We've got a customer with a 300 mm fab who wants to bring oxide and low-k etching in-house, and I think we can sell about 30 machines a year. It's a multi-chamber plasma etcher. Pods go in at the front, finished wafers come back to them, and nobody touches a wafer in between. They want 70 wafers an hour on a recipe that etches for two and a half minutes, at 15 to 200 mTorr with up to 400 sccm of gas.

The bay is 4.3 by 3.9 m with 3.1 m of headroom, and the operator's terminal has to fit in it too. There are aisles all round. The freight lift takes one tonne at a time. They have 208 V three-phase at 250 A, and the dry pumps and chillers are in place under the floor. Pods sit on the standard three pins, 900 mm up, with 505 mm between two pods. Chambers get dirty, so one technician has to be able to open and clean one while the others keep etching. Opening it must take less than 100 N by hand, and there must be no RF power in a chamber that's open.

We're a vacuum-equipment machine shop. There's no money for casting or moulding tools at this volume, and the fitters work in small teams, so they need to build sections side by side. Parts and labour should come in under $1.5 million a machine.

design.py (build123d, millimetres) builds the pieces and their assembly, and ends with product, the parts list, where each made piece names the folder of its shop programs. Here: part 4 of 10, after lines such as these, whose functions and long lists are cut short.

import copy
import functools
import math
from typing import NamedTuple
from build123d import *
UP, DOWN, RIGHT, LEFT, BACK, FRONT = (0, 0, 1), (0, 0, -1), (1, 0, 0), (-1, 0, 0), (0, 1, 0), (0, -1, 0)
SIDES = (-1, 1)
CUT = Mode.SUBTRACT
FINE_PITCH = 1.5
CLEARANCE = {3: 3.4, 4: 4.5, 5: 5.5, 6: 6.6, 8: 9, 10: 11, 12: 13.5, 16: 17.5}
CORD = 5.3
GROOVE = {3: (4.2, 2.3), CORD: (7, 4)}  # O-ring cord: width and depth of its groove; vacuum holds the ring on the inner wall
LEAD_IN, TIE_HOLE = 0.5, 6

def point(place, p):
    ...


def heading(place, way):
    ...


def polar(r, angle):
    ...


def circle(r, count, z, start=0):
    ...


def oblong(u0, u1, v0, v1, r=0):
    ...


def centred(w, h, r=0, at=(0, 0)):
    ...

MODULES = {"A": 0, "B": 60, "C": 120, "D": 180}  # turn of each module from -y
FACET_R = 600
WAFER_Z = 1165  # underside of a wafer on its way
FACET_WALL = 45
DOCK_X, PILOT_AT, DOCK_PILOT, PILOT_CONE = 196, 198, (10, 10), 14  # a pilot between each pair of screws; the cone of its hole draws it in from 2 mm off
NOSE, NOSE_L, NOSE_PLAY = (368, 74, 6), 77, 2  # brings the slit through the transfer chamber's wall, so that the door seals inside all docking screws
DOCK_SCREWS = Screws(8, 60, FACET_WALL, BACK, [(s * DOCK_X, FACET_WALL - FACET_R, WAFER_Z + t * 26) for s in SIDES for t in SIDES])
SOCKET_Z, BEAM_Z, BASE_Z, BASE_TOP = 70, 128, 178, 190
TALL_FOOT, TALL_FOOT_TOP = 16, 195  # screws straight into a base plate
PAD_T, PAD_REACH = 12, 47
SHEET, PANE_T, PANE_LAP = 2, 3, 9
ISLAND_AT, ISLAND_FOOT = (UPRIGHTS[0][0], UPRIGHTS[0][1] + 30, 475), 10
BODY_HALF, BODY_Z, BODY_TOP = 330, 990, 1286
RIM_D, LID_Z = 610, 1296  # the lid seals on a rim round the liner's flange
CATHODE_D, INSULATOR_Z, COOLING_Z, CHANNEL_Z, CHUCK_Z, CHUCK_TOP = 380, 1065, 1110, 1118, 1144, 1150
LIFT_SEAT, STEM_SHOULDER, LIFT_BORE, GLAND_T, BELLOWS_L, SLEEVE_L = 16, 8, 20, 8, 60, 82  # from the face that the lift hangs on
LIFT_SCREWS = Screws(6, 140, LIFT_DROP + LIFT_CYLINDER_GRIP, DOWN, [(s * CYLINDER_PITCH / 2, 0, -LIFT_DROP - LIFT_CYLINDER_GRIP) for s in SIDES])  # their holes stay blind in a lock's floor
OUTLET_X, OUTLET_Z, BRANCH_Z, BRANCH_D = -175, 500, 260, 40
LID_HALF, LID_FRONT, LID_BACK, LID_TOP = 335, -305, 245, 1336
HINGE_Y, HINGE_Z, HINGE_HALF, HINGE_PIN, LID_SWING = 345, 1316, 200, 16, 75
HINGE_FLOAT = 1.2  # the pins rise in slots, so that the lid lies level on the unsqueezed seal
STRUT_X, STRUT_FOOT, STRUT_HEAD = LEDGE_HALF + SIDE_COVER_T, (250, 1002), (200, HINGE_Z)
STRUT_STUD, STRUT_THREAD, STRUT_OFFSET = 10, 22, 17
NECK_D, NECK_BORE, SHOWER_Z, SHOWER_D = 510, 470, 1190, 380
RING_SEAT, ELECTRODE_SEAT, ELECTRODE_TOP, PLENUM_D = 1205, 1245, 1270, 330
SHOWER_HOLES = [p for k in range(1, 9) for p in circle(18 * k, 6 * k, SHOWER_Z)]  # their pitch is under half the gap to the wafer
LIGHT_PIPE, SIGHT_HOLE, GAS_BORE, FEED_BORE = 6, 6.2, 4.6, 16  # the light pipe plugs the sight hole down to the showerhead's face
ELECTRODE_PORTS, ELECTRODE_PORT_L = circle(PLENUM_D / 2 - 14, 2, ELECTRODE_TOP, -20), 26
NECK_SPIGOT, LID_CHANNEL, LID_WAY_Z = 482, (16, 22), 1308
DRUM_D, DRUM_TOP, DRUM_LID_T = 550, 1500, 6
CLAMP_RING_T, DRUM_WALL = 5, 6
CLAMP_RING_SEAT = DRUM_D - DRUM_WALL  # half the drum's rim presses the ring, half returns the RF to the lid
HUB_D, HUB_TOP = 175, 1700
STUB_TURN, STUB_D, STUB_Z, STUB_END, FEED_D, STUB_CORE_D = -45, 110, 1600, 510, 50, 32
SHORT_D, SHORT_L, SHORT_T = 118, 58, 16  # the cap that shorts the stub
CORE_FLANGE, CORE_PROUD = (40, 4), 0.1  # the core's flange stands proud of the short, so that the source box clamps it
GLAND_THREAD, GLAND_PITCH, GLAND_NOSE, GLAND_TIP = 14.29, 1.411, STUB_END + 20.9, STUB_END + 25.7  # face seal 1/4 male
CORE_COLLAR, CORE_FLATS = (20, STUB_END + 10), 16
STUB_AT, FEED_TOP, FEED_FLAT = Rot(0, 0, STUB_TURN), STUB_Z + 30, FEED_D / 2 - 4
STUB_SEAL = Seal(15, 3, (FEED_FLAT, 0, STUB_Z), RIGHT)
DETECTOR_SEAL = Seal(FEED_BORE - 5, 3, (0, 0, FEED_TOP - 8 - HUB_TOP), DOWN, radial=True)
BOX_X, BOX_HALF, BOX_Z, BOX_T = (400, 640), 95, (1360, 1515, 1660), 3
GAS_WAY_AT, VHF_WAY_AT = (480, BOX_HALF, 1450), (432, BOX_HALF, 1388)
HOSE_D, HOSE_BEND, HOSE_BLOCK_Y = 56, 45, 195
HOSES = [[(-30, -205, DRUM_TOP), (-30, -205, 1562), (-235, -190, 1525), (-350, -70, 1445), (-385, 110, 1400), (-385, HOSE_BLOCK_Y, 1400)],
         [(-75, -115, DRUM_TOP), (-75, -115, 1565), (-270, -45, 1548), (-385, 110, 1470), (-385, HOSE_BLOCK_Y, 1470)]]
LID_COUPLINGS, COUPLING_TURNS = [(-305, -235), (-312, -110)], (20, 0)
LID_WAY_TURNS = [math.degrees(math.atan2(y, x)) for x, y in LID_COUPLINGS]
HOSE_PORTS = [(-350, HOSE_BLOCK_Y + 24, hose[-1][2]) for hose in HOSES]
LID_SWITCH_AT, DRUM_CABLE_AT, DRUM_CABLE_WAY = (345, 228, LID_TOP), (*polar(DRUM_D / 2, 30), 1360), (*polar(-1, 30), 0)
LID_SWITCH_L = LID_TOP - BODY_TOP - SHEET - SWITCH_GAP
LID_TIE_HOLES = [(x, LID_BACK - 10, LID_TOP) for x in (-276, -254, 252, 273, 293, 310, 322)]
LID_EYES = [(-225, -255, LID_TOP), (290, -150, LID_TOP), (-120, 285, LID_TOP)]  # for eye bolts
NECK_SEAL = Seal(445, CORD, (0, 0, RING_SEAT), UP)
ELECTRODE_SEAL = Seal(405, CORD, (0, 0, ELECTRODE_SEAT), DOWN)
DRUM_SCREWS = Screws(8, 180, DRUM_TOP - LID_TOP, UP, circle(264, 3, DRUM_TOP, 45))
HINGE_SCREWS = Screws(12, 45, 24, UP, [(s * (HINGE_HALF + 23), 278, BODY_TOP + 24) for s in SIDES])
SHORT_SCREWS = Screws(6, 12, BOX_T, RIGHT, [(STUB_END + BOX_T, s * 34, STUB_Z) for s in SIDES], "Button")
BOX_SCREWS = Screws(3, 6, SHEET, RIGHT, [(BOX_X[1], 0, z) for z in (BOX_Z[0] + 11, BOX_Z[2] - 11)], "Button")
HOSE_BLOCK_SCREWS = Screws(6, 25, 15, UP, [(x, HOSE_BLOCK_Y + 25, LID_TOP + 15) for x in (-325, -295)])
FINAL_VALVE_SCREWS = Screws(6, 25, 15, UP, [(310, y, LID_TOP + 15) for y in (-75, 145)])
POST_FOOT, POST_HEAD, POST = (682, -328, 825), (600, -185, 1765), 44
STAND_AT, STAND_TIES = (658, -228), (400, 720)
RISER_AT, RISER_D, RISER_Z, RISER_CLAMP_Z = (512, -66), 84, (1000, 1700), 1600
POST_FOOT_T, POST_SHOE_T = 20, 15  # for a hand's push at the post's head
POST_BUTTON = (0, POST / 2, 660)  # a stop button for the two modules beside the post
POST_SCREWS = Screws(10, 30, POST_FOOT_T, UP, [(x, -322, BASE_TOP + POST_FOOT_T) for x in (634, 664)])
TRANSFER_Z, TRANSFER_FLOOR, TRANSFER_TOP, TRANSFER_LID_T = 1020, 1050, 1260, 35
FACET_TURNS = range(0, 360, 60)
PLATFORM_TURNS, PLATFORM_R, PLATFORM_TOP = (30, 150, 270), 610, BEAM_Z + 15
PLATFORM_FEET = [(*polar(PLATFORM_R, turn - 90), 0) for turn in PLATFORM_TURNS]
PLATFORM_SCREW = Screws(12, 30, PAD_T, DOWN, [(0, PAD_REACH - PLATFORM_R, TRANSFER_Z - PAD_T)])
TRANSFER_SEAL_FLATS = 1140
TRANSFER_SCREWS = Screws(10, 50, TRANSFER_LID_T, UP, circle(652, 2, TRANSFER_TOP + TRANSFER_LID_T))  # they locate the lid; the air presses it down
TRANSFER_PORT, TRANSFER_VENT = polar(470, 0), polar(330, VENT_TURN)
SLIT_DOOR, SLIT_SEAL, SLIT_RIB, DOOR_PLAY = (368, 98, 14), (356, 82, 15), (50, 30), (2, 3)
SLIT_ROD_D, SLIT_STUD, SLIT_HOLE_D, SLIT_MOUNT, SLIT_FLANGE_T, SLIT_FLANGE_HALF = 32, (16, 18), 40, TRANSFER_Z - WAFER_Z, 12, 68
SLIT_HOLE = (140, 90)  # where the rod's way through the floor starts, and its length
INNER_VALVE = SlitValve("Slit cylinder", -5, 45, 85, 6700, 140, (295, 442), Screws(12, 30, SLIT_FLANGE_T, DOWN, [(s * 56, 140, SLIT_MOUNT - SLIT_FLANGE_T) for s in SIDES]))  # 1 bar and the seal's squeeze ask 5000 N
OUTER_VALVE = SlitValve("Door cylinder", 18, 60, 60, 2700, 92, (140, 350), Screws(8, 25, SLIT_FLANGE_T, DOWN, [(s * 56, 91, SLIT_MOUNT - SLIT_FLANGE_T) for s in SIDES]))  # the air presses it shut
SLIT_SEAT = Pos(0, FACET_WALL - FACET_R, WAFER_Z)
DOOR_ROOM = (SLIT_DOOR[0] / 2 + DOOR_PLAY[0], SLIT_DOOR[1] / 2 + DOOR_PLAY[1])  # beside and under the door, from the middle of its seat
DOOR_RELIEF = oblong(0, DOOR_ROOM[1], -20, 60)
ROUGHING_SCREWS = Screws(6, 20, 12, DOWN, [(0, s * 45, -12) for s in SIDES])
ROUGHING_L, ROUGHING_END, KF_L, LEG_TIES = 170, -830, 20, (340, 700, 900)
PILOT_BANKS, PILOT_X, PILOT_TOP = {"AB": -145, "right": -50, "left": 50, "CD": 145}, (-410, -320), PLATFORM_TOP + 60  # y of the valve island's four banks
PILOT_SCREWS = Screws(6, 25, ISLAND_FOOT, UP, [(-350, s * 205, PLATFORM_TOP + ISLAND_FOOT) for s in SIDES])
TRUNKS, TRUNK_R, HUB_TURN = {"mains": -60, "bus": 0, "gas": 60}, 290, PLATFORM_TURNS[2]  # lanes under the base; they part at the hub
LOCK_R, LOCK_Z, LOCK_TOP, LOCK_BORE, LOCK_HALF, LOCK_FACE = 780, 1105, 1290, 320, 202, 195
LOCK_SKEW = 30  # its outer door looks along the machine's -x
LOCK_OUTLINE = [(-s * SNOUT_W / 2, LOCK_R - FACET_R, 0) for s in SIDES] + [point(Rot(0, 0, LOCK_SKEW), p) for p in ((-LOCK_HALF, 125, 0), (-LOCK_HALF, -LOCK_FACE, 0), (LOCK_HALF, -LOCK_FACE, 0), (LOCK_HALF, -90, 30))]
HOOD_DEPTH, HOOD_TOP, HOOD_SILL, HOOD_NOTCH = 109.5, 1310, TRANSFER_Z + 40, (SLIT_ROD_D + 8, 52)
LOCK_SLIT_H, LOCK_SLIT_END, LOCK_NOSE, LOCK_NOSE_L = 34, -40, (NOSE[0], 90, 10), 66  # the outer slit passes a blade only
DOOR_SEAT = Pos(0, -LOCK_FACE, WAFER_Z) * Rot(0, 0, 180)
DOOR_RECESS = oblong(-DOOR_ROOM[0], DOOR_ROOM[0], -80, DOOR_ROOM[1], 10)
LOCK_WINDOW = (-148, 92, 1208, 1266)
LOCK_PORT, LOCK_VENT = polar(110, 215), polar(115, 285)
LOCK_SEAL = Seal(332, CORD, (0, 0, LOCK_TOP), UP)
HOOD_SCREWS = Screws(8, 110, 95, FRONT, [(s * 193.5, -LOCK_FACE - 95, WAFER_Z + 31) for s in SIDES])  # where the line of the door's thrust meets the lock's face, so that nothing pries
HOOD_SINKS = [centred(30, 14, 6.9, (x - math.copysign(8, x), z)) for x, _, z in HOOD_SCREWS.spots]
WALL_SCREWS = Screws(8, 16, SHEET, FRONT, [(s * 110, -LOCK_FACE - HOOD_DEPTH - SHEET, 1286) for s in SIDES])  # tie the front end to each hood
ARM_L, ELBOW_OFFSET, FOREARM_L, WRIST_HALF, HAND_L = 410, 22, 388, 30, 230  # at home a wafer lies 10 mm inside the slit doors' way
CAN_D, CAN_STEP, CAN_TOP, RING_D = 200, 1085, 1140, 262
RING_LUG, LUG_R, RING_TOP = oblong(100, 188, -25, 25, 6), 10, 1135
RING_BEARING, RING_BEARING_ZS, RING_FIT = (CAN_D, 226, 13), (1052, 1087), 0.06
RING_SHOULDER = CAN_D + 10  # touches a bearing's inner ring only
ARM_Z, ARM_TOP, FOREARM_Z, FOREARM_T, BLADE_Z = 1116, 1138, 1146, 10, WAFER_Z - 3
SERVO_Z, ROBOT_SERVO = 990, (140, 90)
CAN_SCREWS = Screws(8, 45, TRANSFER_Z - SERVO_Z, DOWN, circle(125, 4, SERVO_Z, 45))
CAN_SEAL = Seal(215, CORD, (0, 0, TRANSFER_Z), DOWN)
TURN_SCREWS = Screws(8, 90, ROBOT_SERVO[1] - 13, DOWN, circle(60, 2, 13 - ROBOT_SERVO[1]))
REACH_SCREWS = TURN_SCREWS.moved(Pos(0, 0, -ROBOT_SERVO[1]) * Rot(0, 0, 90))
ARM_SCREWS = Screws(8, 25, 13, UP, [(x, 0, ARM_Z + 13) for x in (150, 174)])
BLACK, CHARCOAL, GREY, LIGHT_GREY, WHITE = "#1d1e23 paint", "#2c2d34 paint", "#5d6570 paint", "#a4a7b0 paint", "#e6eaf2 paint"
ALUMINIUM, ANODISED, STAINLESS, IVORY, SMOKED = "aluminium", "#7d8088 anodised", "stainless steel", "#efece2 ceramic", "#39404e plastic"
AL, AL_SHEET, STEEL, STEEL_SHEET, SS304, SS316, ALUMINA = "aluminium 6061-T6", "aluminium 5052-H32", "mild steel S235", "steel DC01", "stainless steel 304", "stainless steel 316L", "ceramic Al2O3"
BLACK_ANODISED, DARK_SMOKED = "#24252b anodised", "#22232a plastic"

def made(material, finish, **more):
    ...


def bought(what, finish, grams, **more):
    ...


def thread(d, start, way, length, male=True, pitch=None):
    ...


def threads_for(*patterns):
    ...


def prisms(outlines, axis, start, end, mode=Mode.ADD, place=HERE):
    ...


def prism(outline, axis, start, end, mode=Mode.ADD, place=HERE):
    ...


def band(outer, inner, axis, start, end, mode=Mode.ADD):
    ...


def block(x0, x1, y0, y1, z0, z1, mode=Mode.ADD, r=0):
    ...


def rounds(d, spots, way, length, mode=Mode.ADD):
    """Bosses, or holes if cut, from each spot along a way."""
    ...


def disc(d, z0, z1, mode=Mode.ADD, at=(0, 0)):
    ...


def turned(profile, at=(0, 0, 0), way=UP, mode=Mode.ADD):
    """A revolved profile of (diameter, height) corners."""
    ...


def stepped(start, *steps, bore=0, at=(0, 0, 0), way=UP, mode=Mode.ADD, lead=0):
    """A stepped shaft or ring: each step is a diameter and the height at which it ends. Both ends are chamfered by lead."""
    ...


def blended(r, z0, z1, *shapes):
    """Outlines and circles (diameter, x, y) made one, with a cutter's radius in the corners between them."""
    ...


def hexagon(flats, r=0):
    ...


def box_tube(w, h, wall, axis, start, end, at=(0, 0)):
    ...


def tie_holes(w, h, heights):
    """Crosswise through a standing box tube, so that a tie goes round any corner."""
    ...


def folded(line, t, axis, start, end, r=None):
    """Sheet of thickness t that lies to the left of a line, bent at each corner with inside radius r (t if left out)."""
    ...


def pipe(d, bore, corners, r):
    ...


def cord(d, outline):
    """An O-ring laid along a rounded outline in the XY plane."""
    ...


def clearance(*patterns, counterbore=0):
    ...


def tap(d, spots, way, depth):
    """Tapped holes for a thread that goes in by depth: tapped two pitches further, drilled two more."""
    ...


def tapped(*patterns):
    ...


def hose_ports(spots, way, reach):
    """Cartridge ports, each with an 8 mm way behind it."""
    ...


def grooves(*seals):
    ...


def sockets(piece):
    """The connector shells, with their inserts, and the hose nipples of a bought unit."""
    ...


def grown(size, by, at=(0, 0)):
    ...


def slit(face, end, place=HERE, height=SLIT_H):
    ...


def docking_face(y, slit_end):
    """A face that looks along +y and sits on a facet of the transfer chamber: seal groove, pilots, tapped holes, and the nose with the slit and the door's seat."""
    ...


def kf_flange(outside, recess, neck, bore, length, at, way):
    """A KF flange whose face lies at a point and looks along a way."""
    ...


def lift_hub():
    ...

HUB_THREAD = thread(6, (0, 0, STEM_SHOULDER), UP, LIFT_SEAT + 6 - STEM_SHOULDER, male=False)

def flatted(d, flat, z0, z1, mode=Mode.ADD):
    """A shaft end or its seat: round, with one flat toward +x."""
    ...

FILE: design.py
# ---- Lid and source
LID_SIDE = [(LID_HALF - 15, LID_FRONT), (LID_HALF, LID_FRONT + 15), (LID_HALF, 170, 11), (STRUT_X, 170, 5), (STRUT_X, LID_BACK, 5), (HINGE_HALF, LID_BACK, 8), (HINGE_HALF, HINGE_Y + 20)]
LID_OUTLINE, LID_GRIP = LID_SIDE + [(-p[0], *p[1:]) for p in LID_SIDE[::-1]], centred(56, 22, 8, (140, HINGE_Z))


@made(AL, ALUMINIUM)
def make_lid_plate():
    first, last = LID_WAY_TURNS
    with BuildPart() as part:
        prism(LID_OUTLINE, "Z", LID_Z, LID_TOP)
        disc(NECK_SPIGOT, LID_Z, LID_TOP, CUT)
        prism(LID_GRIP, "Y", LID_FRONT, LID_FRONT + 14, CUT)
        disc(CLAMP_RING_SEAT, LID_TOP - CLAMP_RING_T, LID_TOP, CUT)
        with BuildSketch(Plane.XY.offset(LID_Z)):  # coolant runs once round the neck, which closes this channel
            SlotArc(Edge.make_three_point_arc(*[polar(NECK_SPIGOT / 2, turn) for turn in (first - 2, 0, last + 2)]), LID_CHANNEL[0])
        extrude(amount=LID_CHANNEL[1], mode=CUT)
        for spot, turn in zip(LID_COUPLINGS, LID_WAY_TURNS):
            tap(14, [(*spot, LID_TOP)], DOWN, 10)
            disc(9, LID_WAY_Z, LID_TOP, CUT, spot)
            rounds(12, [(0, 0, LID_WAY_Z)], (*polar(1, turn), 0), math.hypot(*spot) + 6, CUT)
        rounds(5, LID_TIE_HOLES, DOWN, LID_TOP - LID_Z, CUT)
        tapped(DRUM_SCREWS, HOSE_BLOCK_SCREWS, FINAL_VALVE_SCREWS)
        tap(10, LID_EYES, DOWN, 18)
        rounds(12, [LID_SWITCH_AT], DOWN, LID_TOP - LID_Z, CUT)
        for s in SIDES:
            rounds(HINGE_PIN - 0.03, [(s * HINGE_HALF, HINGE_Y, HINGE_Z)], (-s, 0, 0), 37, CUT)
            tap(STRUT_STUD, [(s * STRUT_X, *STRUT_HEAD)], (-s, 0, 0), STRUT_THREAD)
    return part.part


@bought("inductive safety switch 24 V, M12 x 1", "nickel", 40, threads=[thread(12, (0, 0, 0), DOWN, LID_SWITCH_L, pitch=1)])
def make_lid_switch():  # sees the coil cover's top, so that both must be in place
    with BuildPart() as part:
        disc(12, -LID_SWITCH_L, 10)
        prism(hexagon(17), "Z", 0, 4)
        sockets("Lid switch")
    return part.part


@made(AL, ANODISED)
def make_lid_neck():
    with BuildPart() as part:
        stepped(SHOWER_Z, (NECK_D, LID_Z), (NECK_SPIGOT - 0.1, LID_TOP - CLAMP_RING_T - 2), bore=430)
        disc(NECK_BORE, RING_SEAT, LID_TOP, CUT)
        grooves(NECK_SEAL)
    return part.part


@made(ALUMINA, IVORY)
def make_isolating_ring():
    with BuildPart() as part:
        stepped(SHOWER_Z, (429, RING_SEAT), (NECK_BORE - 1, ELECTRODE_SEAT), bore=SHOWER_D + 1)
    return part.part


@made(AL, ANODISED)
def make_top_electrode():
    with BuildPart() as part:
        stepped(SHOWER_Z + 10, (SHOWER_D, ELECTRODE_SEAT), (440, ELECTRODE_TOP))
        stepped(SHOWER_Z + 22, (PLENUM_D - 10, SHOWER_Z + 32), (PLENUM_D, ELECTRODE_TOP - 6), (PLENUM_D + 16, ELECTRODE_TOP), mode=CUT)  # two flat lands take the braze foil
        rounds(2, SHOWER_HOLES, UP, 22, CUT)
        disc(SIGHT_HOLE, SHOWER_Z, ELECTRODE_TOP, CUT)
        grooves(ELECTRODE_SEAL)
    return part.part


@made("crystal silicon", "#565b66 plastic")
def make_showerhead():
    with BuildPart() as part:
        disc(SHOWER_D, SHOWER_Z, SHOWER_Z + 10)
        rounds(1, SHOWER_HOLES, UP, 10, CUT)
        disc(SIGHT_HOLE, SHOWER_Z, ELECTRODE_TOP, CUT)
    return part.part


@made(AL, ANODISED, threads=[thread(42, (0, 0, ELECTRODE_TOP), DOWN, 20, male=False)])
def make_electrode_cap():  # closes the gas plenum
    with BuildPart() as part:
        stepped(SHOWER_Z + 32, (PLENUM_D - 0.6, 1234), (PLENUM_D - 40, 1248), (PLENUM_D - 3, ELECTRODE_TOP - 6), (PLENUM_D + 15.4, ELECTRODE_TOP), bore=FEED_BORE)  # the waist is the coolant channel
        disc(42, ELECTRODE_TOP - 20, ELECTRODE_TOP, CUT)
        hose_ports(ELECTRODE_PORTS, DOWN, ELECTRODE_PORT_L)
    return part.part


@made("PEI", "#b07a2a plastic")
def make_clamp_ring():  # the drum presses it on the electrode
    with BuildPart() as part:
        stepped(ELECTRODE_TOP, (NECK_BORE - 1, LID_TOP - CLAMP_RING_T), (CLAMP_RING_SEAT - 0.6, LID_TOP), bore=420)
        disc(450, ELECTRODE_TOP + 12, LID_TOP, CUT)
        rounds(CLEARANCE[8], DRUM_SCREWS.spots, DOWN, DRUM_SCREWS.length, CUT)
    return part.part


@made(AL, ALUMINIUM, threads=[thread(42, (0, 0, ELECTRODE_TOP), DOWN, 16), thread(12, (FEED_FLAT, 0, STUB_Z), LEFT, 14, male=False)])
def make_source_feed():  # hollow inner conductor; the gas runs inside
    with BuildPart() as part:
        stepped(ELECTRODE_TOP - 16, (42, ELECTRODE_TOP - 3), (39.5, ELECTRODE_TOP), (FEED_D, FEED_TOP), bore=FEED_BORE, lead=1)
        turned([(0, FEED_TOP), (FEED_BORE + 1.6, FEED_TOP), (FEED_BORE, FEED_TOP - 2), (0, FEED_TOP - 2)], mode=CUT)  # leads the detector's seal in
        block(FEED_FLAT, FEED_D, -20, 20, STUB_Z - 20, FEED_TOP, CUT)
        rounds(12, [(0, 0, STUB_Z)], RIGHT, FEED_D, CUT)
        grooves(STUB_SEAL)
    return part.part


@made(AL_SHEET, BLACK)
def make_drum_shell():
    with BuildPart() as part:
        stepped(LID_TOP, (DRUM_D, DRUM_TOP - DRUM_LID_T), bore=DRUM_D - 2 * DRUM_WALL)
        rounds(14, [DRUM_CABLE_AT], DRUM_CABLE_WAY, 2 * DRUM_WALL, CUT)
    return part.part


@made(AL_SHEET, BLACK)
def make_drum_top():
    with BuildPart() as part:
        stepped(DRUM_TOP - DRUM_LID_T, (DRUM_D, DRUM_TOP), bore=HUB_D - 20)
        rounds(20, [hose[0] for hose in HOSES], DOWN, DRUM_LID_T, CUT)
        clearance(DRUM_SCREWS)
    return part.part


@made("copper winding", "copper")
def make_outer_ring_coil():
    with BuildPart() as part:
        stepped(DRUM_TOP - DRUM_LID_T - 40, (505, DRUM_TOP - DRUM_LID_T), bore=455)
    return part.part


@made("copper winding", "copper")
def make_inner_ring_coil():
    with BuildPart() as part:
        stepped(DRUM_TOP - DRUM_LID_T - 40, (240, DRUM_TOP - DRUM_LID_T), bore=190)
    return part.part


@made(AL, BLACK)
def make_source_hub():
    with BuildPart() as part:
        turned([(HUB_D - 20, DRUM_TOP), (HUB_D, DRUM_TOP), (HUB_D, HUB_TOP, 4), (20, HUB_TOP), (20, HUB_TOP - 12), (HUB_D - 20, HUB_TOP - 12)])
        stepped(0, (STUB_D - 10, 62), (STUB_D + 0.2, HUB_D), at=(0, 0, STUB_Z), way=RIGHT, mode=CUT)
    return part.part


STUB_TAP_AT = (430, 0, STUB_Z - STUB_D / 2)


@made(AL, BLACK)
def make_stub_tube():
    with BuildPart() as part:
        stepped(62, (STUB_D, STUB_END - SHORT_T), bore=STUB_D - 10, at=(0, 0, STUB_Z), way=RIGHT)
        rounds(16, [STUB_TAP_AT], UP, 10, CUT)
    return part.part

@made(AL, BLACK)
def make_stub_short():
    with BuildPart() as part:
        stepped(STUB_END - SHORT_L, (SHORT_D, STUB_END - CORE_PROUD), bore=STUB_CORE_D + 0.2, at=(0, 0, STUB_Z), way=RIGHT, lead=LEAD_IN)
        rounds(CORE_FLANGE[0] + 0.5, [(STUB_END, 0, STUB_Z)], LEFT, CORE_FLANGE[1], CUT)
        rounds(STUB_D + 0.2, [(STUB_END - SHORT_T, 0, STUB_Z)], LEFT, SHORT_L, CUT)
        rounds(SHORT_SCREWS.d, SHORT_SCREWS.spots, LEFT, BOX_T + SHORT_T, CUT)
    return part.part


@made(SS316, "silver", threads=[thread(12, (FEED_FLAT, 0, STUB_Z), LEFT, 15), thread(GLAND_THREAD, (GLAND_NOSE, 0, STUB_Z), LEFT, 8.7, pitch=GLAND_PITCH)])
def make_stub_core():  # the gas enters at its shorted end, where there is no RF voltage; a spanner on its flats draws it down on the feed's seal
    axis, nose = dict(at=(0, 0, STUB_Z), way=RIGHT), 12.2
    with BuildPart() as part:
        stepped(FEED_FLAT - 15, (12, FEED_FLAT - 2.5), (9.5, FEED_FLAT), (STUB_CORE_D, STUB_END - CORE_FLANGE[1]), (CORE_FLANGE[0], STUB_END), CORE_COLLAR, (GLAND_THREAD, GLAND_NOSE), lead=(GLAND_THREAD - nose) / 2, **axis)
        prisms([centred(2 * CORE_FLATS, CORE_FLATS, 0, (0, STUB_Z + s * CORE_FLATS)) for s in SIDES], "X", STUB_END, CORE_COLLAR[1], CUT)
        turned([(0, GLAND_NOSE), (nose, GLAND_NOSE), (nose, GLAND_TIP - 0.4), (9, GLAND_TIP - 0.4), (8.2, GLAND_TIP), (7.5, GLAND_TIP), (0, GLAND_TIP - 1.4)], **axis)  # face seal 1/4 male
        rounds(GAS_BORE, [(0, 0, STUB_Z)], RIGHT, GLAND_TIP, CUT)
    return part.part


@bought("VHF tap with 7-16 jack and spring contact, M16 x 1", "nickel", 150, threads=[thread(16, (0, 0, 0), UP, 6, pitch=1)])
def make_stub_tap():
    with BuildPart() as part:
        stepped(-14, (29, 0), (16, 6), (6, (STUB_D - STUB_CORE_D) / 2))
        sockets("Stub tap")
    return part.part


@made(AL_SHEET, WHITE)
def make_source_box():
    (inner, outer), (bottom, ledge, top) = BOX_X, BOX_Z
    end = outer - SHEET
    with BuildPart() as part:
        line = [(end, top - 16), (end, top), (STUB_END, top), (STUB_END, ledge), (inner, ledge), (inner, bottom), (end, bottom), (end, bottom + 16)]
        folded(line, BOX_T, "Y", 2 * BOX_T - BOX_HALF, BOX_HALF - 2 * BOX_T)
        folded([(STUB_END - 1, BOX_HALF), (inner, BOX_HALF), (inner, -BOX_HALF), (STUB_END - 1, -BOX_HALF)], BOX_T, "Z", bottom + 2 * BOX_T, ledge - 2 * BOX_T)
        disc(36, ledge - BOX_T, ledge, CUT, STUB_TAP_AT[:2])  # ways for the source generator's cable and the gas line
        rounds(30, [VHF_WAY_AT], FRONT, BOX_T, CUT)
        rounds(24, [(STUB_END, 0, STUB_Z)], RIGHT, BOX_T, CUT)
        rounds(16, [GAS_WAY_AT], FRONT, BOX_T, CUT)
        clearance(SHORT_SCREWS)
        tapped(BOX_SCREWS)
    return part.part


@made(AL_SHEET, WHITE)
def make_source_box_cover():
    outer, (bottom, _, top) = BOX_X[1], BOX_Z
    with BuildPart() as part:
        folded([(STUB_END, -BOX_HALF), (outer, -BOX_HALF), (outer, BOX_HALF), (STUB_END, BOX_HALF)], SHEET, "Z", bottom, top)
        prisms([centred(44, 5, 0, (565, bottom + 24 + 10 * k)) for k in range(5)], "Y", -BOX_HALF, BOX_HALF, CUT)
        clearance(BOX_SCREWS)
    return part.part


@bought("optical endpoint detector 24 V 5 W with a sapphire light pipe sealed in a PEEK shank, stem M20", BLACK, 900, threads=[thread(20, (0, 0, 0), DOWN, 12)])
def make_endpoint_detector():
    with BuildPart() as part:
        stepped(SHOWER_Z - HUB_TOP, (LIGHT_PIPE, FEED_TOP - 14 - HUB_TOP), (FEED_BORE - 0.1, -12), (20, 0), (70, 22))
        grooves(DETECTOR_SEAL)
        prism([(-48, 8, 6), (-20, 8), (70, 58, 8), (42, 116, 12), (-48, 66, 12)], "Y", -36, 36)
        sockets("Endpoint detector")
    return part.part


@made(AL, BLACK_ANODISED)
def make_hose_block():
    with BuildPart() as part:
        prism([(-418, LID_TOP), (-280, LID_TOP), (-280, LID_TOP + 15), (-350, LID_TOP + 15, 8), (-350, 1505, 6), (-418, 1505, 6)], "Y", HOSE_BLOCK_Y, HOSE_BLOCK_Y + 40)
        rounds(20, [hose[-1] for hose in HOSES], BACK, 17, CUT)
        rounds(18.5, [hose[-1] for hose in HOSES], BACK, 30, CUT)
        hose_ports(HOSE_PORTS, LEFT, 31)
        clearance(HOSE_BLOCK_SCREWS)
    return part.part


HOSE_ENDS = [(hose[k], way) for hose in HOSES for k, way in ((0, DOWN), (-1, BACK))]


@bought("twin coolant hose DN13, 700 and 550 long, in foam insulation, strapped, swivel ends M20", "black rubber", 1100, material="rubber EPDM", threads=[thread(20, *end, 14, pitch=FINE_PITCH) for end in HOSE_ENDS])
def make_twin_hose():
    (x, _, low), (_, _, high) = [hose[-1] for hose in HOSES]
    with BuildPart() as part:
        prism(centred(HOSE_D + 4, high - low + HOSE_D + 4, HOSE_D / 2, (x, (low + high) / 2)), "Y", HOSE_BLOCK_Y - 45, HOSE_BLOCK_Y - 25)
        rounds(HOSE_D - 4, [hose[-1] for hose in HOSES], FRONT, 50, CUT)
        for hose in HOSES:
            pipe(HOSE_D, 13, hose, HOSE_BEND)
        for at, way in HOSE_ENDS:
            stepped(0, (20, 14), bore=7.5 if way == DOWN else 12, at=at, way=way)  # those in the drum take a thinner hose
    return part.part


@bought("elbow quick coupling for coolant, M14 x 1.5", STAINLESS, 160, threads=[thread(14, (0, 0, 0), DOWN, 10)])
def make_lid_coupling():
    with BuildPart() as part:
        stepped(-10, (14, 0), (28, 12), (24, 46))
        stepped(0, (18, 30), (26, 62), (16, 75), at=(0, 0, 32), way=BACK)
        disc(9, -10, 37, CUT)
        rounds(8, [(0, 0, 32)], BACK, 75, CUT)
    return part.part


@bought("final gas valve with filter and flow splitter, 316L, pneumatic, face seal 1/4", STAINLESS, 2600)
def make_final_valve():
    with BuildPart() as part:
        block(290, 333, -90, 160, LID_TOP, LID_TOP + 15, r=4)
        block(300, 385, -55, 125, LID_TOP + 15, LID_TOP + 50, r=4)
        for y, top in ((-30, 1630), (35, 1550), (100, 1550)):
            stepped(LID_TOP + 50, (22, 1420), (42, 1480), (18, 1500), (40, top), at=(360, y, 0))
        sockets("Final valve")
        clearance(FINAL_VALVE_SCREWS)
    return part.part


STOP_LOW, STOP_HIGH = [point(Pos(HINGE_Y, HINGE_Z) * Rot(0, 0, -LID_SWING), (-reach, LID_TOP - HINGE_Z, 0))[:2] for reach in (26, 52)]
BRIDGE_BACK, BRIDGE_HALF = HINGE_Y + 38, HINGE_HALF + 45
BRIDGE_FRONT, BRIDGE_STEP, BRIDGE_BAR, STOP_HALF = 255, 322, 365, 150
HINGE_SLOT = centred(HINGE_PIN + 0.1, HINGE_PIN + 0.1 + HINGE_FLOAT, HINGE_PIN / 2 + 0.05, (HINGE_Y, HINGE_Z + HINGE_FLOAT / 2))


@made(AL, ALUMINIUM)
def make_hinge_bridge():  # the sloped pad on its bar stops the open lid
    inner, (face, top) = HINGE_HALF + 0.5, STOP_HIGH
    half = [(STOP_HALF, face), (STOP_HALF, BRIDGE_BAR, 6.5), (inner, BRIDGE_BAR, 6.5), (inner, BRIDGE_STEP), (BRIDGE_HALF, BRIDGE_STEP), (BRIDGE_HALF, BRIDGE_BACK)]
    with BuildPart() as part:
        prism(half + [(-p[0], *p[1:]) for p in half[::-1]], "Z", STOP_LOW[1], top)
        prism([STOP_LOW, STOP_HIGH, (face, STOP_LOW[1])], "X", -STOP_HALF, STOP_HALF, CUT)
        for s in SIDES:
            block(s * inner, s * BRIDGE_HALF, BRIDGE_STEP, BRIDGE_BACK, BODY_TOP, top)
            block(s * inner, s * BRIDGE_HALF, BRIDGE_FRONT, BRIDGE_STEP, BODY_TOP, BODY_TOP + HINGE_SCREWS.grip)
        prism(HINGE_SLOT, "X", -BRIDGE_HALF, BRIDGE_HALF, CUT)
        clearance(HINGE_SCREWS)
    return part.part


@bought("ISO2338 16x80", STAINLESS, 126)
def make_hinge_pin():
    with BuildPart() as part:
        disc(HINGE_PIN, 0, 80)
    return part.part


STRUT_L = math.dist(STRUT_FOOT, STRUT_HEAD)


STRUT_SEAT = (-STRUT_OFFSET, 0, 0)


def gas_spring():
    """Rod, tube and ball stud are drawn as one."""
    stepped(8, (14, 145), (28, STRUT_L - 16), (14, STRUT_L - 8))
    rounds(24, [(-11, 0, z) for z in (0, STRUT_L)], RIGHT, 22)
    rounds(12.1, [(-11, 0, STRUT_L)], RIGHT, 22, CUT)
    prism(hexagon(17), "X", -STRUT_OFFSET, -11)
    rounds(STRUT_STUD, [STRUT_SEAT], LEFT, STRUT_THREAD)


@bought("gas spring 28/14, stroke 145, 1250 N, flat curve, damped, with eye and ball stud M10", BLACK, 750, threads=[thread(STRUT_STUD, STRUT_SEAT, LEFT, STRUT_THREAD)])
def make_gas_spring():  # the pair leaves 60 N at the shut lid's front edge, and carries the lid from 45 degrees on
    with BuildPart() as part:
        gas_spring()
    return part.part


@bought("gas spring 28/14, stroke 145, 1250 N, flat curve, damped, with eye, ball stud M10 and a safety tube that locks it open", BLACK, 850, threads=[thread(STRUT_STUD, STRUT_SEAT, LEFT, STRUT_THREAD)])
def make_locking_gas_spring():
    with BuildPart() as part:
        gas_spring()
        stepped(16, (32, 160))
    return part.part


@bought("shoulder screw 12 x 30, M10", STAINLESS, 55, threads=[thread(STRUT_STUD, (0, 0, 0), DOWN, STRUT_THREAD)])
def make_strut_screw():
    with BuildPart() as part:
        stepped(-STRUT_THREAD, (STRUT_STUD, 0), (12, 30), (18, 39))
        prism(hexagon(6), "Z", 34, 39, CUT)
    return part.part


# ---- Posts
POST_L = math.dist(POST_FOOT, POST_HEAD)
POST_PLACE = Location(Plane(POST_FOOT, x_dir=(POST_HEAD[2] - POST_FOOT[2], 0, POST_FOOT[0] - POST_HEAD[0]), z_dir=Vector(*POST_HEAD) - Vector(*POST_FOOT)))
RISER_SPOT = point(POST_PLACE.inverse(), (*RISER_AT, RISER_CLAMP_Z))


@made(STEEL, CHARCOAL)
def make_post_foot():
    with BuildPart() as part:
        block(620, 686, -354, -198, BASE_TOP, BASE_TOP + POST_FOOT_T, r=5)
        clearance(POST_SCREWS)
    return part.part


@made(STEEL, CHARCOAL)
def make_post_stand():
    with BuildPart() as part:
        box_tube(50, 50, 5, "Z", BASE_TOP + POST_FOOT_T, POST_FOOT[2] - POST_SHOE_T)
        tie_holes(50, 50, STAND_TIES)
    return part.part


@made(SS304, CHARCOAL)
def make_post_shoe():
    (x, y, z), (stand_x, stand_y) = POST_FOOT, STAND_AT
    with BuildPart() as part:
        block(stand_x - 26, x + 30, y - 32, stand_y + 26, z - POST_SHOE_T, z, r=8)
        disc(24, z - POST_SHOE_T, z, CUT, (x, y))  # for the stop button's cable
    return part.part


@made(SS304, "#9c9ba8 paint")
def make_post():
    with BuildPart() as part:
        box_tube(POST, POST, 2, "Z", -10, POST_L)
        prism(centred(100, 100, 0, POST_FOOT[:2]), "Z", POST_FOOT[2] - 30, POST_FOOT[2], CUT, POST_PLACE.inverse())
        rounds(FITTING_HOLE, [POST_BUTTON], FRONT, 2 * SHEET, CUT)
    return part.part


def riser_bar(z0, z1, end):
    x, y, _ = RISER_SPOT
    bar = [point(Rot(0, 0, math.degrees(math.atan2(y, x))), (u, v, 0))[:2] for u, v, _ in oblong(0, math.hypot(x, y), -20, 20)]
    blended(11, z0, z1, bar, centred(POST + 12, POST + 12, 8), (end, x, y))


@made(SS304, STAINLESS)
def make_riser_clamp():
    with BuildPart() as part:
        riser_bar(0, 45, RISER_D + 14)
        prism(centred(POST + 0.2, POST + 0.2, 4), "Z", 0, 45, CUT)
        disc(RISER_D - 1, 0, 45, CUT, RISER_SPOT[:2])
    return part.part


@made(SS304, STAINLESS)
def make_post_arm():
    with BuildPart() as part:
        riser_bar(0, 20, 50)
    return part.part


@bought("coolant riser: a DN13 loop with an air vent at its top, in 84 mm foam insulation", "black rubber", 900, material="rubber EPDM")
def make_coolant_riser():
    with BuildPart() as part:
        turned([(0, RISER_Z[0] - RISER_CLAMP_Z), (RISER_D, RISER_Z[0] - RISER_CLAMP_Z, 10), (RISER_D, RISER_Z[1] - RISER_CLAMP_Z, 35), (0, RISER_Z[1] - RISER_CLAMP_Z)])
    return part.part


# ---- Transfer chamber
@made(STEEL, BLACK)
def make_platform_base():
    with BuildPart() as part:
        corners = [point(Rot(0, 0, turn), (s * 70, -PLATFORM_R - 50, 0)) for turn in PLATFORM_TURNS for s in SIDES]
        prism([(x, y, 30) for x, y, _ in corners], "Z", BEAM_Z, PLATFORM_TOP)
        disc(500, BEAM_Z, PLATFORM_TOP, CUT)
        rounds(20, [point(Rot(0, 0, turn), (x, -TRUNK_R, BEAM_Z)) for turn in (*MODULES.values(), HUB_TURN) for x in (-90, -30, 30, 90)], UP, PLATFORM_TOP - BEAM_Z, CUT)  # for ties
        rounds(TALL_FOOT, PLATFORM_FEET, UP, PLATFORM_TOP, CUT)
        tapped(PILOT_SCREWS)
    return part.part


@made(STEEL, BLACK)
def make_platform_leg():
    with BuildPart() as part:
        box_tube(40, 60, 4, "Z", PLATFORM_TOP, TRANSFER_Z - PAD_T)
        tie_holes(40, 60, LEG_TIES)
    return part.part


@made(STEEL, BLACK)
def make_platform_top():  # ties the legs together, between the slit valves and round the robot's drive
    arm = [(-35, -215, 20), (-35, -PLATFORM_R - 40, 6), (35, -PLATFORM_R - 40, 6), (35, -215, 20)]
    with BuildPart() as part:
        prism([(*point(Rot(0, 0, turn), (x, y, 0))[:2], r) for turn in PLATFORM_TURNS for x, y, r in (*arm, (*polar(235, -30), 120))], "Z", TRANSFER_Z - PAD_T, TRANSFER_Z)
        disc(290, TRANSFER_Z - PAD_T, TRANSFER_Z, CUT)
        clearance(*[PLATFORM_SCREW.moved(Rot(0, 0, turn)) for turn in PLATFORM_TURNS])
    return part.part


@bought("valve island, 32 3/2 pilots 24 V 1 W in four banks, with fieldbus node and sensor inputs", LIGHT_GREY, 4200)
def make_platform_island():
    with BuildPart() as part:
        block(*PILOT_X, -214, 214, PLATFORM_TOP, PLATFORM_TOP + ISLAND_FOOT, r=8)
        prisms([oblong(*PILOT_X, y - 45, y + 45, 3) for y in PILOT_BANKS.values()], "Z", PLATFORM_TOP + ISLAND_FOOT, PILOT_TOP)
        sockets("Platform island")
        clearance(PILOT_SCREWS)
    return part.part


def roughing_port(spot, z, depth):
    disc(36, z, z + depth, CUT, spot)
    tapped(ROUGHING_SCREWS.moved(Pos(*spot, z)))


@made(AL, ALUMINIUM)
def make_transfer_body():
    pilot, reach = DOCK_PILOT
    with BuildPart() as part:
        prism(hexagon(2 * FACET_R, 120), "Z", TRANSFER_Z, TRANSFER_TOP)
        prism(hexagon(2 * (FACET_R - FACET_WALL), 150), "Z", TRANSFER_FLOOR, TRANSFER_TOP, CUT)
        width, depth = GROOVE[CORD]
        band(hexagon(TRANSFER_SEAL_FLATS + 2 * width, 165 + width), hexagon(TRANSFER_SEAL_FLATS, 165), "Z", TRANSFER_TOP - depth, TRANSFER_TOP, CUT)
        for facet in [Rot(0, 0, turn) for turn in FACET_TURNS]:
            seat = facet * SLIT_SEAT * INNER_VALVE.seat
            prism(grown(NOSE, NOSE_PLAY, (0, WAFER_Z)), "Y", -FACET_R, FACET_WALL - FACET_R, CUT, facet)
            prism(DOOR_RELIEF, "X", -DOOR_ROOM[0], DOOR_ROOM[0], CUT, seat)
            clearance(DOCK_SCREWS.moved(facet))
            for s in SIDES:
                turned([(0, 0), (PILOT_CONE, 0), (pilot, (PILOT_CONE - pilot) / 2), (pilot, reach + 3), (0, reach + 3)], point(facet, (s * PILOT_AT, -FACET_R, WAFER_Z)), heading(facet, BACK), CUT)
            rounds(SLIT_HOLE_D, [point(seat, (0, 0, SLIT_HOLE[0]))], heading(seat, UP), SLIT_HOLE[1], CUT)
            tapped(INNER_VALVE.screws.moved(facet * SLIT_SEAT))
        disc(RING_SHOULDER, TRANSFER_FLOOR, RING_BEARING_ZS[0])
        disc(CAN_D + 0.2, TRANSFER_Z, RING_BEARING_ZS[0], CUT)
        grooves(CAN_SEAL)
        roughing_port(TRANSFER_PORT, TRANSFER_Z, TRANSFER_FLOOR - TRANSFER_Z)
        disc(14, TRANSFER_Z, TRANSFER_FLOOR, CUT, TRANSFER_VENT)
        tapped(CAN_SCREWS, TRANSFER_SCREWS, *[PLATFORM_SCREW.moved(Rot(0, 0, turn)) for turn in PLATFORM_TURNS])
    return part.part


@bought("O-ring FKM 1220 x 5.3", "black rubber", 155, material="rubber FKM")
def make_transfer_seal():
    with BuildPart() as part:
        cord(CORD, hexagon(TRANSFER_SEAL_FLATS + CORD, 165 + CORD / 2))
    return part.part


@made(AL, ALUMINIUM)
def make_transfer_lid():
    top = TRANSFER_TOP + TRANSFER_LID_T
    with BuildPart() as part:
        prism(hexagon(2 * FACET_R - 20, 90), "Z", TRANSFER_TOP, top)
        clearance(TRANSFER_SCREWS)
        tap(12, circle(400, 3, top, 60), DOWN, 18)  # for eye bolts
    return part.part


@made(AL, ANODISED)
def make_slit_door():  # its rib keeps the ends on the seat against 1 bar
    (width, height, thick), (rib, back) = SLIT_DOOR, SLIT_RIB
    with BuildPart() as part:
        prism(centred(width, height, 22), "Z", 0, thick)
        prism(centred(width - 20, rib, 10), "Z", thick, back)
        band(grown(SLIT_SEAL, GROOVE[3][0] - 1.5), grown(SLIT_SEAL, -1.5), "Z", 0, GROOVE[3][1], CUT)
        tap(SLIT_STUD[0], [(0, 0, back)], DOWN, SLIT_STUD[1])
    return part.part


@bought("O-ring FKM 265 x 3", "black rubber", 10, material="rubber FKM")
def make_slit_seal():
    with BuildPart() as part:
        cord(3, centred(*SLIT_SEAL))
    return part.part


SLIT_CYLINDER, DOOR_CYLINDER = [f"slit valve air cylinder {size}, guided and non-rotating, with swivel stud and lock nut, bellows, sealed flange, reed switches and a lock for loss of air" for size in ("125 x 90", "80 x 65")]
SLIT_THREAD = thread(SLIT_STUD[0], (0, 0, SLIT_RIB[1]), DOWN, SLIT_STUD[1])


def slit_cylinder(valve, flange):
    """A slanted case under a level flange, which reaches from one y to another."""
    axis, (start, end) = (0, valve.seat_y, 0), valve.case
    stepped(start - 150, (70, start), (valve.case_d, end), at=axis, way=valve.way)
    block(-100, 100, -100, 300, SLIT_MOUNT, 100, CUT)
    block(-SLIT_FLANGE_HALF, SLIT_FLANGE_HALF, *flange, SLIT_MOUNT - SLIT_FLANGE_T, SLIT_MOUNT, r=8)
    rounds(SLIT_ROD_D + 0.1, [axis], valve.way, end - 15, CUT)
    clearance(valve.screws)
    sockets(valve.cylinder)


def slit_rod(valve):
    """The stud turns in the rod's end until the nut locks it, with the door set level."""
    back, (stud, reach) = SLIT_RIB[1], SLIT_STUD
    stepped(back - reach, (stud, back + 22), (SLIT_ROD_D, valve.case[1] - 15 - valve.stroke))
    for z in (back, back + 14):
        prism(hexagon(24), "Z", z, z + 8)


@bought(SLIT_CYLINDER, ALUMINIUM, 6000)
def make_slit_cylinder():
    with BuildPart() as part:
        slit_cylinder(INNER_VALVE, (85, 210))
    return part.part


@bought(SLIT_CYLINDER, STAINLESS, 1900, threads=[SLIT_THREAD])
def make_slit_cylinder_rod():
    with BuildPart() as part:
        slit_rod(INNER_VALVE)
    return part.part


@bought(DOOR_CYLINDER, ALUMINIUM, 3000)
def make_door_cylinder():
    with BuildPart() as part:
        slit_cylinder(OUTER_VALVE, (40, 170))
    return part.part


@bought(DOOR_CYLINDER, STAINLESS, 1500, threads=[SLIT_THREAD])
def make_door_cylinder_rod():
    with BuildPart() as part:
        slit_rod(OUTER_VALVE)
    return part.part


@bought("pneumatic roughing valve DN40 with soft start, sealed flange, weld end", STAINLESS, 1800, material=SS304)
def make_roughing_valve():
    with BuildPart() as part:
        block(-34, 34, -54, 54, -12, 0, r=8)
        block(-34, 34, -34, 34, -140, -12, r=6)
        disc(BRANCH_D, -ROUGHING_L, -140)
        disc(BRANCH_D - 4, -ROUGHING_L, 0, CUT)
        clearance(ROUGHING_SCREWS)
        sockets("Roughing valve")
    return part.part


@bought("KF40 half nipple, tube 40 x 2, 680 long", STAINLESS, 1350, material=SS304)
def make_roughing_pipe():  # its flange looks toward the dry pump under the floor
    with BuildPart() as part:
        stepped(ROUGHING_END, (BRANCH_D, -ROUGHING_L), bore=BRANCH_D - 4)
        kf_flange(55, 41.2, BRANCH_D + 4, BRANCH_D - 4, KF_L, (0, 0, ROUGHING_END - KF_L), DOWN)
    return part.part


@bought("nitrogen vent valve with diffuser and Pirani gauge 24 V, stem M14 x 1.5 with seal", STAINLESS, 1100, threads=[thread(14, (0, 0, 0), UP, 12)])
def make_vent_valve():
    with BuildPart() as part:
        stepped(-300, (14, -250), (20, -30), (22, 0), (14, 12))
        prism(centred(64, 56, 4), "Z", -140, -30)
        prism(centred(64, 48, 4), "Z", -265, -170)
        for z in (-24, -162, -292):
            prism(hexagon(24), "Z", z, z + 14)
        disc(5, -300, 12, CUT)
        sockets("Vent valve")
    return part.part


# ---- Load locks
@made(AL, ALUMINIUM)
def make_left_lock():
    skew, facet = Rot(0, 0, LOCK_SKEW), LOCK_R - FACET_R
    y0, y1, z0, z1 = LOCK_WINDOW
    with BuildPart() as part:
        prism(LOCK_OUTLINE, "Z", LOCK_Z, LOCK_TOP)
        stepped(LOCK_Z, (LIFT_BORE, LOCK_Z + LIFT_SEAT - 1), (LOCK_BORE, LOCK_TOP), mode=CUT)
        docking_face(facet, 0)
        prism(centred(*LOCK_NOSE), "Y", 0, LOCK_NOSE_L, place=skew * DOOR_SEAT)
        prism(DOOR_RECESS, "Z", 0, 2 * LOCK_NOSE_L, CUT, skew * DOOR_SEAT * OUTER_VALVE.seat)
        slit(-LOCK_FACE - LOCK_NOSE_L, LOCK_SLIT_END, skew, LOCK_SLIT_H)
        prism(oblong(y0, y1, z0, z1, 24), "X", -LOCK_HALF, 8 - LOCK_HALF, CUT, skew)
        prism(oblong(y0 + 30, y1 - 12, z0 + 12, z1 - 12, 14), "X", -LOCK_HALF, -90, CUT, skew)
        grooves(LOCK_SEAL)
        roughing_port(LOCK_PORT, LOCK_Z, LIFT_SEAT)
        disc(14, LOCK_Z, LOCK_Z + LIFT_SEAT, CUT, LOCK_VENT)
        tapped(LIFT_SCREWS.moved(Pos(0, 0, LOCK_Z)), HOOD_SCREWS.moved(skew))
    return part.part


@made(AL, ALUMINIUM)
def make_right_lock():
    left = make_left_lock()
    with BuildPart() as part:
        mirror(left, Plane.YZ)
    return part.part


@made("borosilicate glass 3.3", SMOKED)
def make_lock_pane():
    y0, y1, z0, z1 = LOCK_WINDOW
    with BuildPart() as part:
        prism(oblong(y0 + 0.3, y1 - 0.3, z0 + 0.3, z1 - 0.3, 24), "X", -4, 4)
    return part.part


@made(AL, ALUMINIUM)
def make_lock_lid():  # vacuum holds it down; it lifts if the lock is vented too hard
    with BuildPart() as part:
        stepped(LOCK_TOP - 5, (LOCK_BORE - 0.4, LOCK_TOP), (366, HOOD_TOP))
    return part.part


@made(AL, ALUMINIUM)
def make_door_hood():
    front = -LOCK_FACE - HOOD_DEPTH
    with BuildPart() as part:
        band(oblong(-LOCK_HALF, LOCK_HALF, TRANSFER_Z, HOOD_TOP), oblong(-DOOR_ROOM[0], DOOR_ROOM[0], HOOD_SILL, 1262, 12), "Y", front, -LOCK_FACE)
        prism(centred(HOOD_NOTCH[0], 2 * HOOD_NOTCH[1], 0, (0, front)), "Z", TRANSFER_Z, HOOD_SILL, CUT)
        prisms(HOOD_SINKS, "Y", front, -LOCK_FACE - HOOD_SCREWS.grip, CUT)
        clearance(HOOD_SCREWS)
        tapped(OUTER_VALVE.screws.moved(DOOR_SEAT), WALL_SCREWS)
    return part.part


@made(AL, ANODISED, threads=[HUB_THREAD])
def make_lock_lifter():  # its four posts stand clear of both robots' blades
    with BuildPart() as part:
        blended(7, LIFT_SEAT, LIFT_SEAT + 6, centred(260, 20), *[centred(12, 82, 5, (s * 130, 0)) for s in SIDES])
        rounds(8, [(s * 130, t * 35, LIFT_SEAT) for s in SIDES for t in SIDES], UP, CHUCK_TOP - LOCK_Z - LIFT_SEAT)
        lift_hub()
    return part.part


# ---- Vacuum robot
@made(AL, ALUMINIUM)
def make_robot_can():  # the magnets drive through its 2 mm wall
    seat_top = RING_BEARING_ZS[0] + RING_BEARING[2]
    with BuildPart() as part:
        stepped(TRANSFER_Z - 15, (272, TRANSFER_Z), (CAN_D - 0.2, CAN_STEP), (CAN_D - 20, CAN_TOP), lead=LEAD_IN)
        turned([(0, TRANSFER_Z), (CAN_D + RING_FIT, TRANSFER_Z), (CAN_D + RING_FIT, seat_top), (CAN_D - 0.2, seat_top + 2), (0, seat_top + 2)])
        stepped(TRANSFER_Z - 15, (CAN_D - 4, CAN_STEP - 3), (CAN_D - 24, CAN_TOP - 5), mode=CUT)
        clearance(CAN_SCREWS)
    return part.part


@made(AL, ALUMINIUM)
def make_servo_plate():
    with BuildPart() as part:
        stepped(SERVO_Z, (272, TRANSFER_Z - 15), bore=84, lead=LEAD_IN)
        clearance(CAN_SCREWS)
        tapped(TURN_SCREWS.moved(Pos(0, 0, SERVO_Z)))
    return part.part


def servo_case(size, output):
    """A hollow-shaft actuator under its output face z = 0."""
    stepped(-size[1], (size[0], 0))
    stepped(-size[1], (output + 4, 8 - size[1]), (output - 20, -25), (output + 0.1, 0), mode=CUT)


def servo_output(output, bore):
    disc(output, -25, 6)
    flatted(bore, bore / 2 - 2, -25, 6, CUT)


def servo_spigot(bore, z0, z1):
    """Goes into a servo's output: the flat takes the torque, retaining compound the play."""
    flatted(bore - 0.04, bore / 2 - 2.02, z0, z1)


TURN_SERVO, REACH_SERVO = [f"servo actuator 48 V 200 W with 50:1 strain wave gear, encoder and drive, bore {bore}" for bore in (40, 28)]


@bought(TURN_SERVO, BLACK_ANODISED, 4500, threads=threads_for(REACH_SCREWS))
def make_turn_servo():
    with BuildPart() as part:
        servo_case(ROBOT_SERVO, 80)
        clearance(TURN_SCREWS, counterbore=13)
        tapped(REACH_SCREWS)
        sockets("Turn servo")
    return part.part


@bought(TURN_SERVO, STAINLESS, 900)
def make_turn_servo_output():
    with BuildPart() as part:
        servo_output(80, 40)
    return part.part


@bought(REACH_SERVO, BLACK_ANODISED, 4500)
def make_reach_servo():
    with BuildPart() as part:
        servo_case(ROBOT_SERVO, 80)
        clearance(TURN_SCREWS, counterbore=13)
        sockets("Reach servo")
    return part.part


@bought(REACH_SERVO, STAINLESS, 1000)
def make_reach_servo_output():
    with BuildPart() as part:
        servo_output(80, 28)
    return part.part


MAGNET_RINGS = {"lower": (1066, 1081, CAN_D), "upper": (1110, 1132, CAN_D - 20)}  # heights, and the can's diameter there


@made("stainless steel 430", STAINLESS)
def make_lower_rotor():
    z0, z1, can = MAGNET_RINGS["lower"]
    with BuildPart() as part:
        stepped(SERVO_Z + 6, (56, z0), (can - 19, z1))
        servo_spigot(40, SERVO_Z - 24, SERVO_Z + 6)
        disc(30, SERVO_Z - 24, z1, CUT)
    return part.part


@made("stainless steel 430", STAINLESS)
def make_upper_rotor():
    z0, z1, can = MAGNET_RINGS["upper"]
    with BuildPart() as part:
        stepped(z0 - 15, (50, z0), (can - 19, z1), bore=27.92, lead=LEAD_IN)
    return part.part


@made(SS304, STAINLESS)
def make_reach_shaft():
    seat = SERVO_Z - ROBOT_SERVO[1]
    with BuildPart() as part:
        servo_spigot(28, seat - 24, seat + 6)
        disc(27.96, seat + 6, MAGNET_RINGS["upper"][1])
    return part.part


def magnet_ring(level, inside):
    z0, z1, can = MAGNET_RINGS[level]
    bore = can - 18.9 if inside else can + 3
    stepped(z0, (bore + 11.9, z1), bore=bore)


@bought("SmCo magnet ring, 32 poles, 193 x 181 x 15", "nickel", 420)
def make_lower_drive_magnets():
    with BuildPart() as part:
        magnet_ring("lower", True)
    return part.part


@bought("SmCo magnet ring, 32 poles, 215 x 203 x 15", "nickel", 470)
def make_lower_ring_magnets():
    with BuildPart() as part:
        magnet_ring("lower", False)
    return part.part


@bought("SmCo magnet ring, 32 poles, 173 x 161 x 22", "nickel", 550)
def make_upper_drive_magnets():
    with BuildPart() as part:
        magnet_ring("upper", True)
    return part.part


@bought("SmCo magnet ring, 32 poles, 195 x 183 x 22", "nickel", 620)
def make_upper_ring_magnets():
    with BuildPart() as part:
        magnet_ring("upper", False)
    return part.part


THIN_BEARING = "four-point thin-section bearing 200 x 226 x 13, vacuum greased"


@bought(THIN_BEARING, STAINLESS, 380)
def make_ring_bearing_inner():
    with BuildPart() as part:
        stepped(0, (212.9, RING_BEARING[2]), bore=RING_BEARING[0])
    return part.part


@bought(THIN_BEARING, STAINLESS, 420)
def make_ring_bearing_outer():
    with BuildPart() as part:
        stepped(0, RING_BEARING[1:], bore=213)
    return part.part


@made(AL, ALUMINIUM)
def make_lower_ring():
    (_, seat, width), (low, high) = RING_BEARING, RING_BEARING_ZS
    with BuildPart() as part:
        blended(LUG_R, high - 10, ARM_Z, (RING_D, 0, 0), RING_LUG)
        disc(RING_D + 8, high + width, ARM_Z, CUT)
        disc(RING_D, low, high + width)
        stepped(low, (seat - RING_FIT, low + width), (CAN_D + 15, high), (seat - RING_FIT, high + width), mode=CUT)
        tapped(ARM_SCREWS)
    return part.part


@made(AL, ALUMINIUM)
def make_upper_ring():
    shoulder = RING_BEARING_ZS[1] + RING_BEARING[2]
    with BuildPart() as part:
        blended(LUG_R, shoulder + 1, ARM_Z, (RING_D, 0, 0), RING_LUG)
        stepped(RING_BEARING_ZS[1], (CAN_D + RING_FIT, shoulder), (RING_SHOULDER, shoulder + 1), (RING_D, RING_TOP))
        stepped(RING_BEARING_ZS[1], (CAN_D - 16, MAGNET_RINGS["upper"][0]), (CAN_D - 5, RING_TOP), mode=CUT)
        tapped(ARM_SCREWS)
    return part.part

@made(AL, ALUMINIUM)
def make_robot_arm():
    half = [(137, -25, 5), (ARM_L - 60, -16, 30), (ARM_L - 15, -ELBOW_OFFSET - 14, 10), (ARM_L + 14, -ELBOW_OFFSET - 14, 12)]
    with BuildPart() as part:
        prism(half + [(x, -y, r) for x, y, r in half[::-1]], "Z", ARM_Z, ARM_TOP)
        rounds(9.98, [(ARM_L, s * ELBOW_OFFSET, ARM_Z) for s in SIDES], UP, ARM_TOP - ARM_Z, CUT)
        clearance(ARM_SCREWS, counterbore=9)
    return part.part
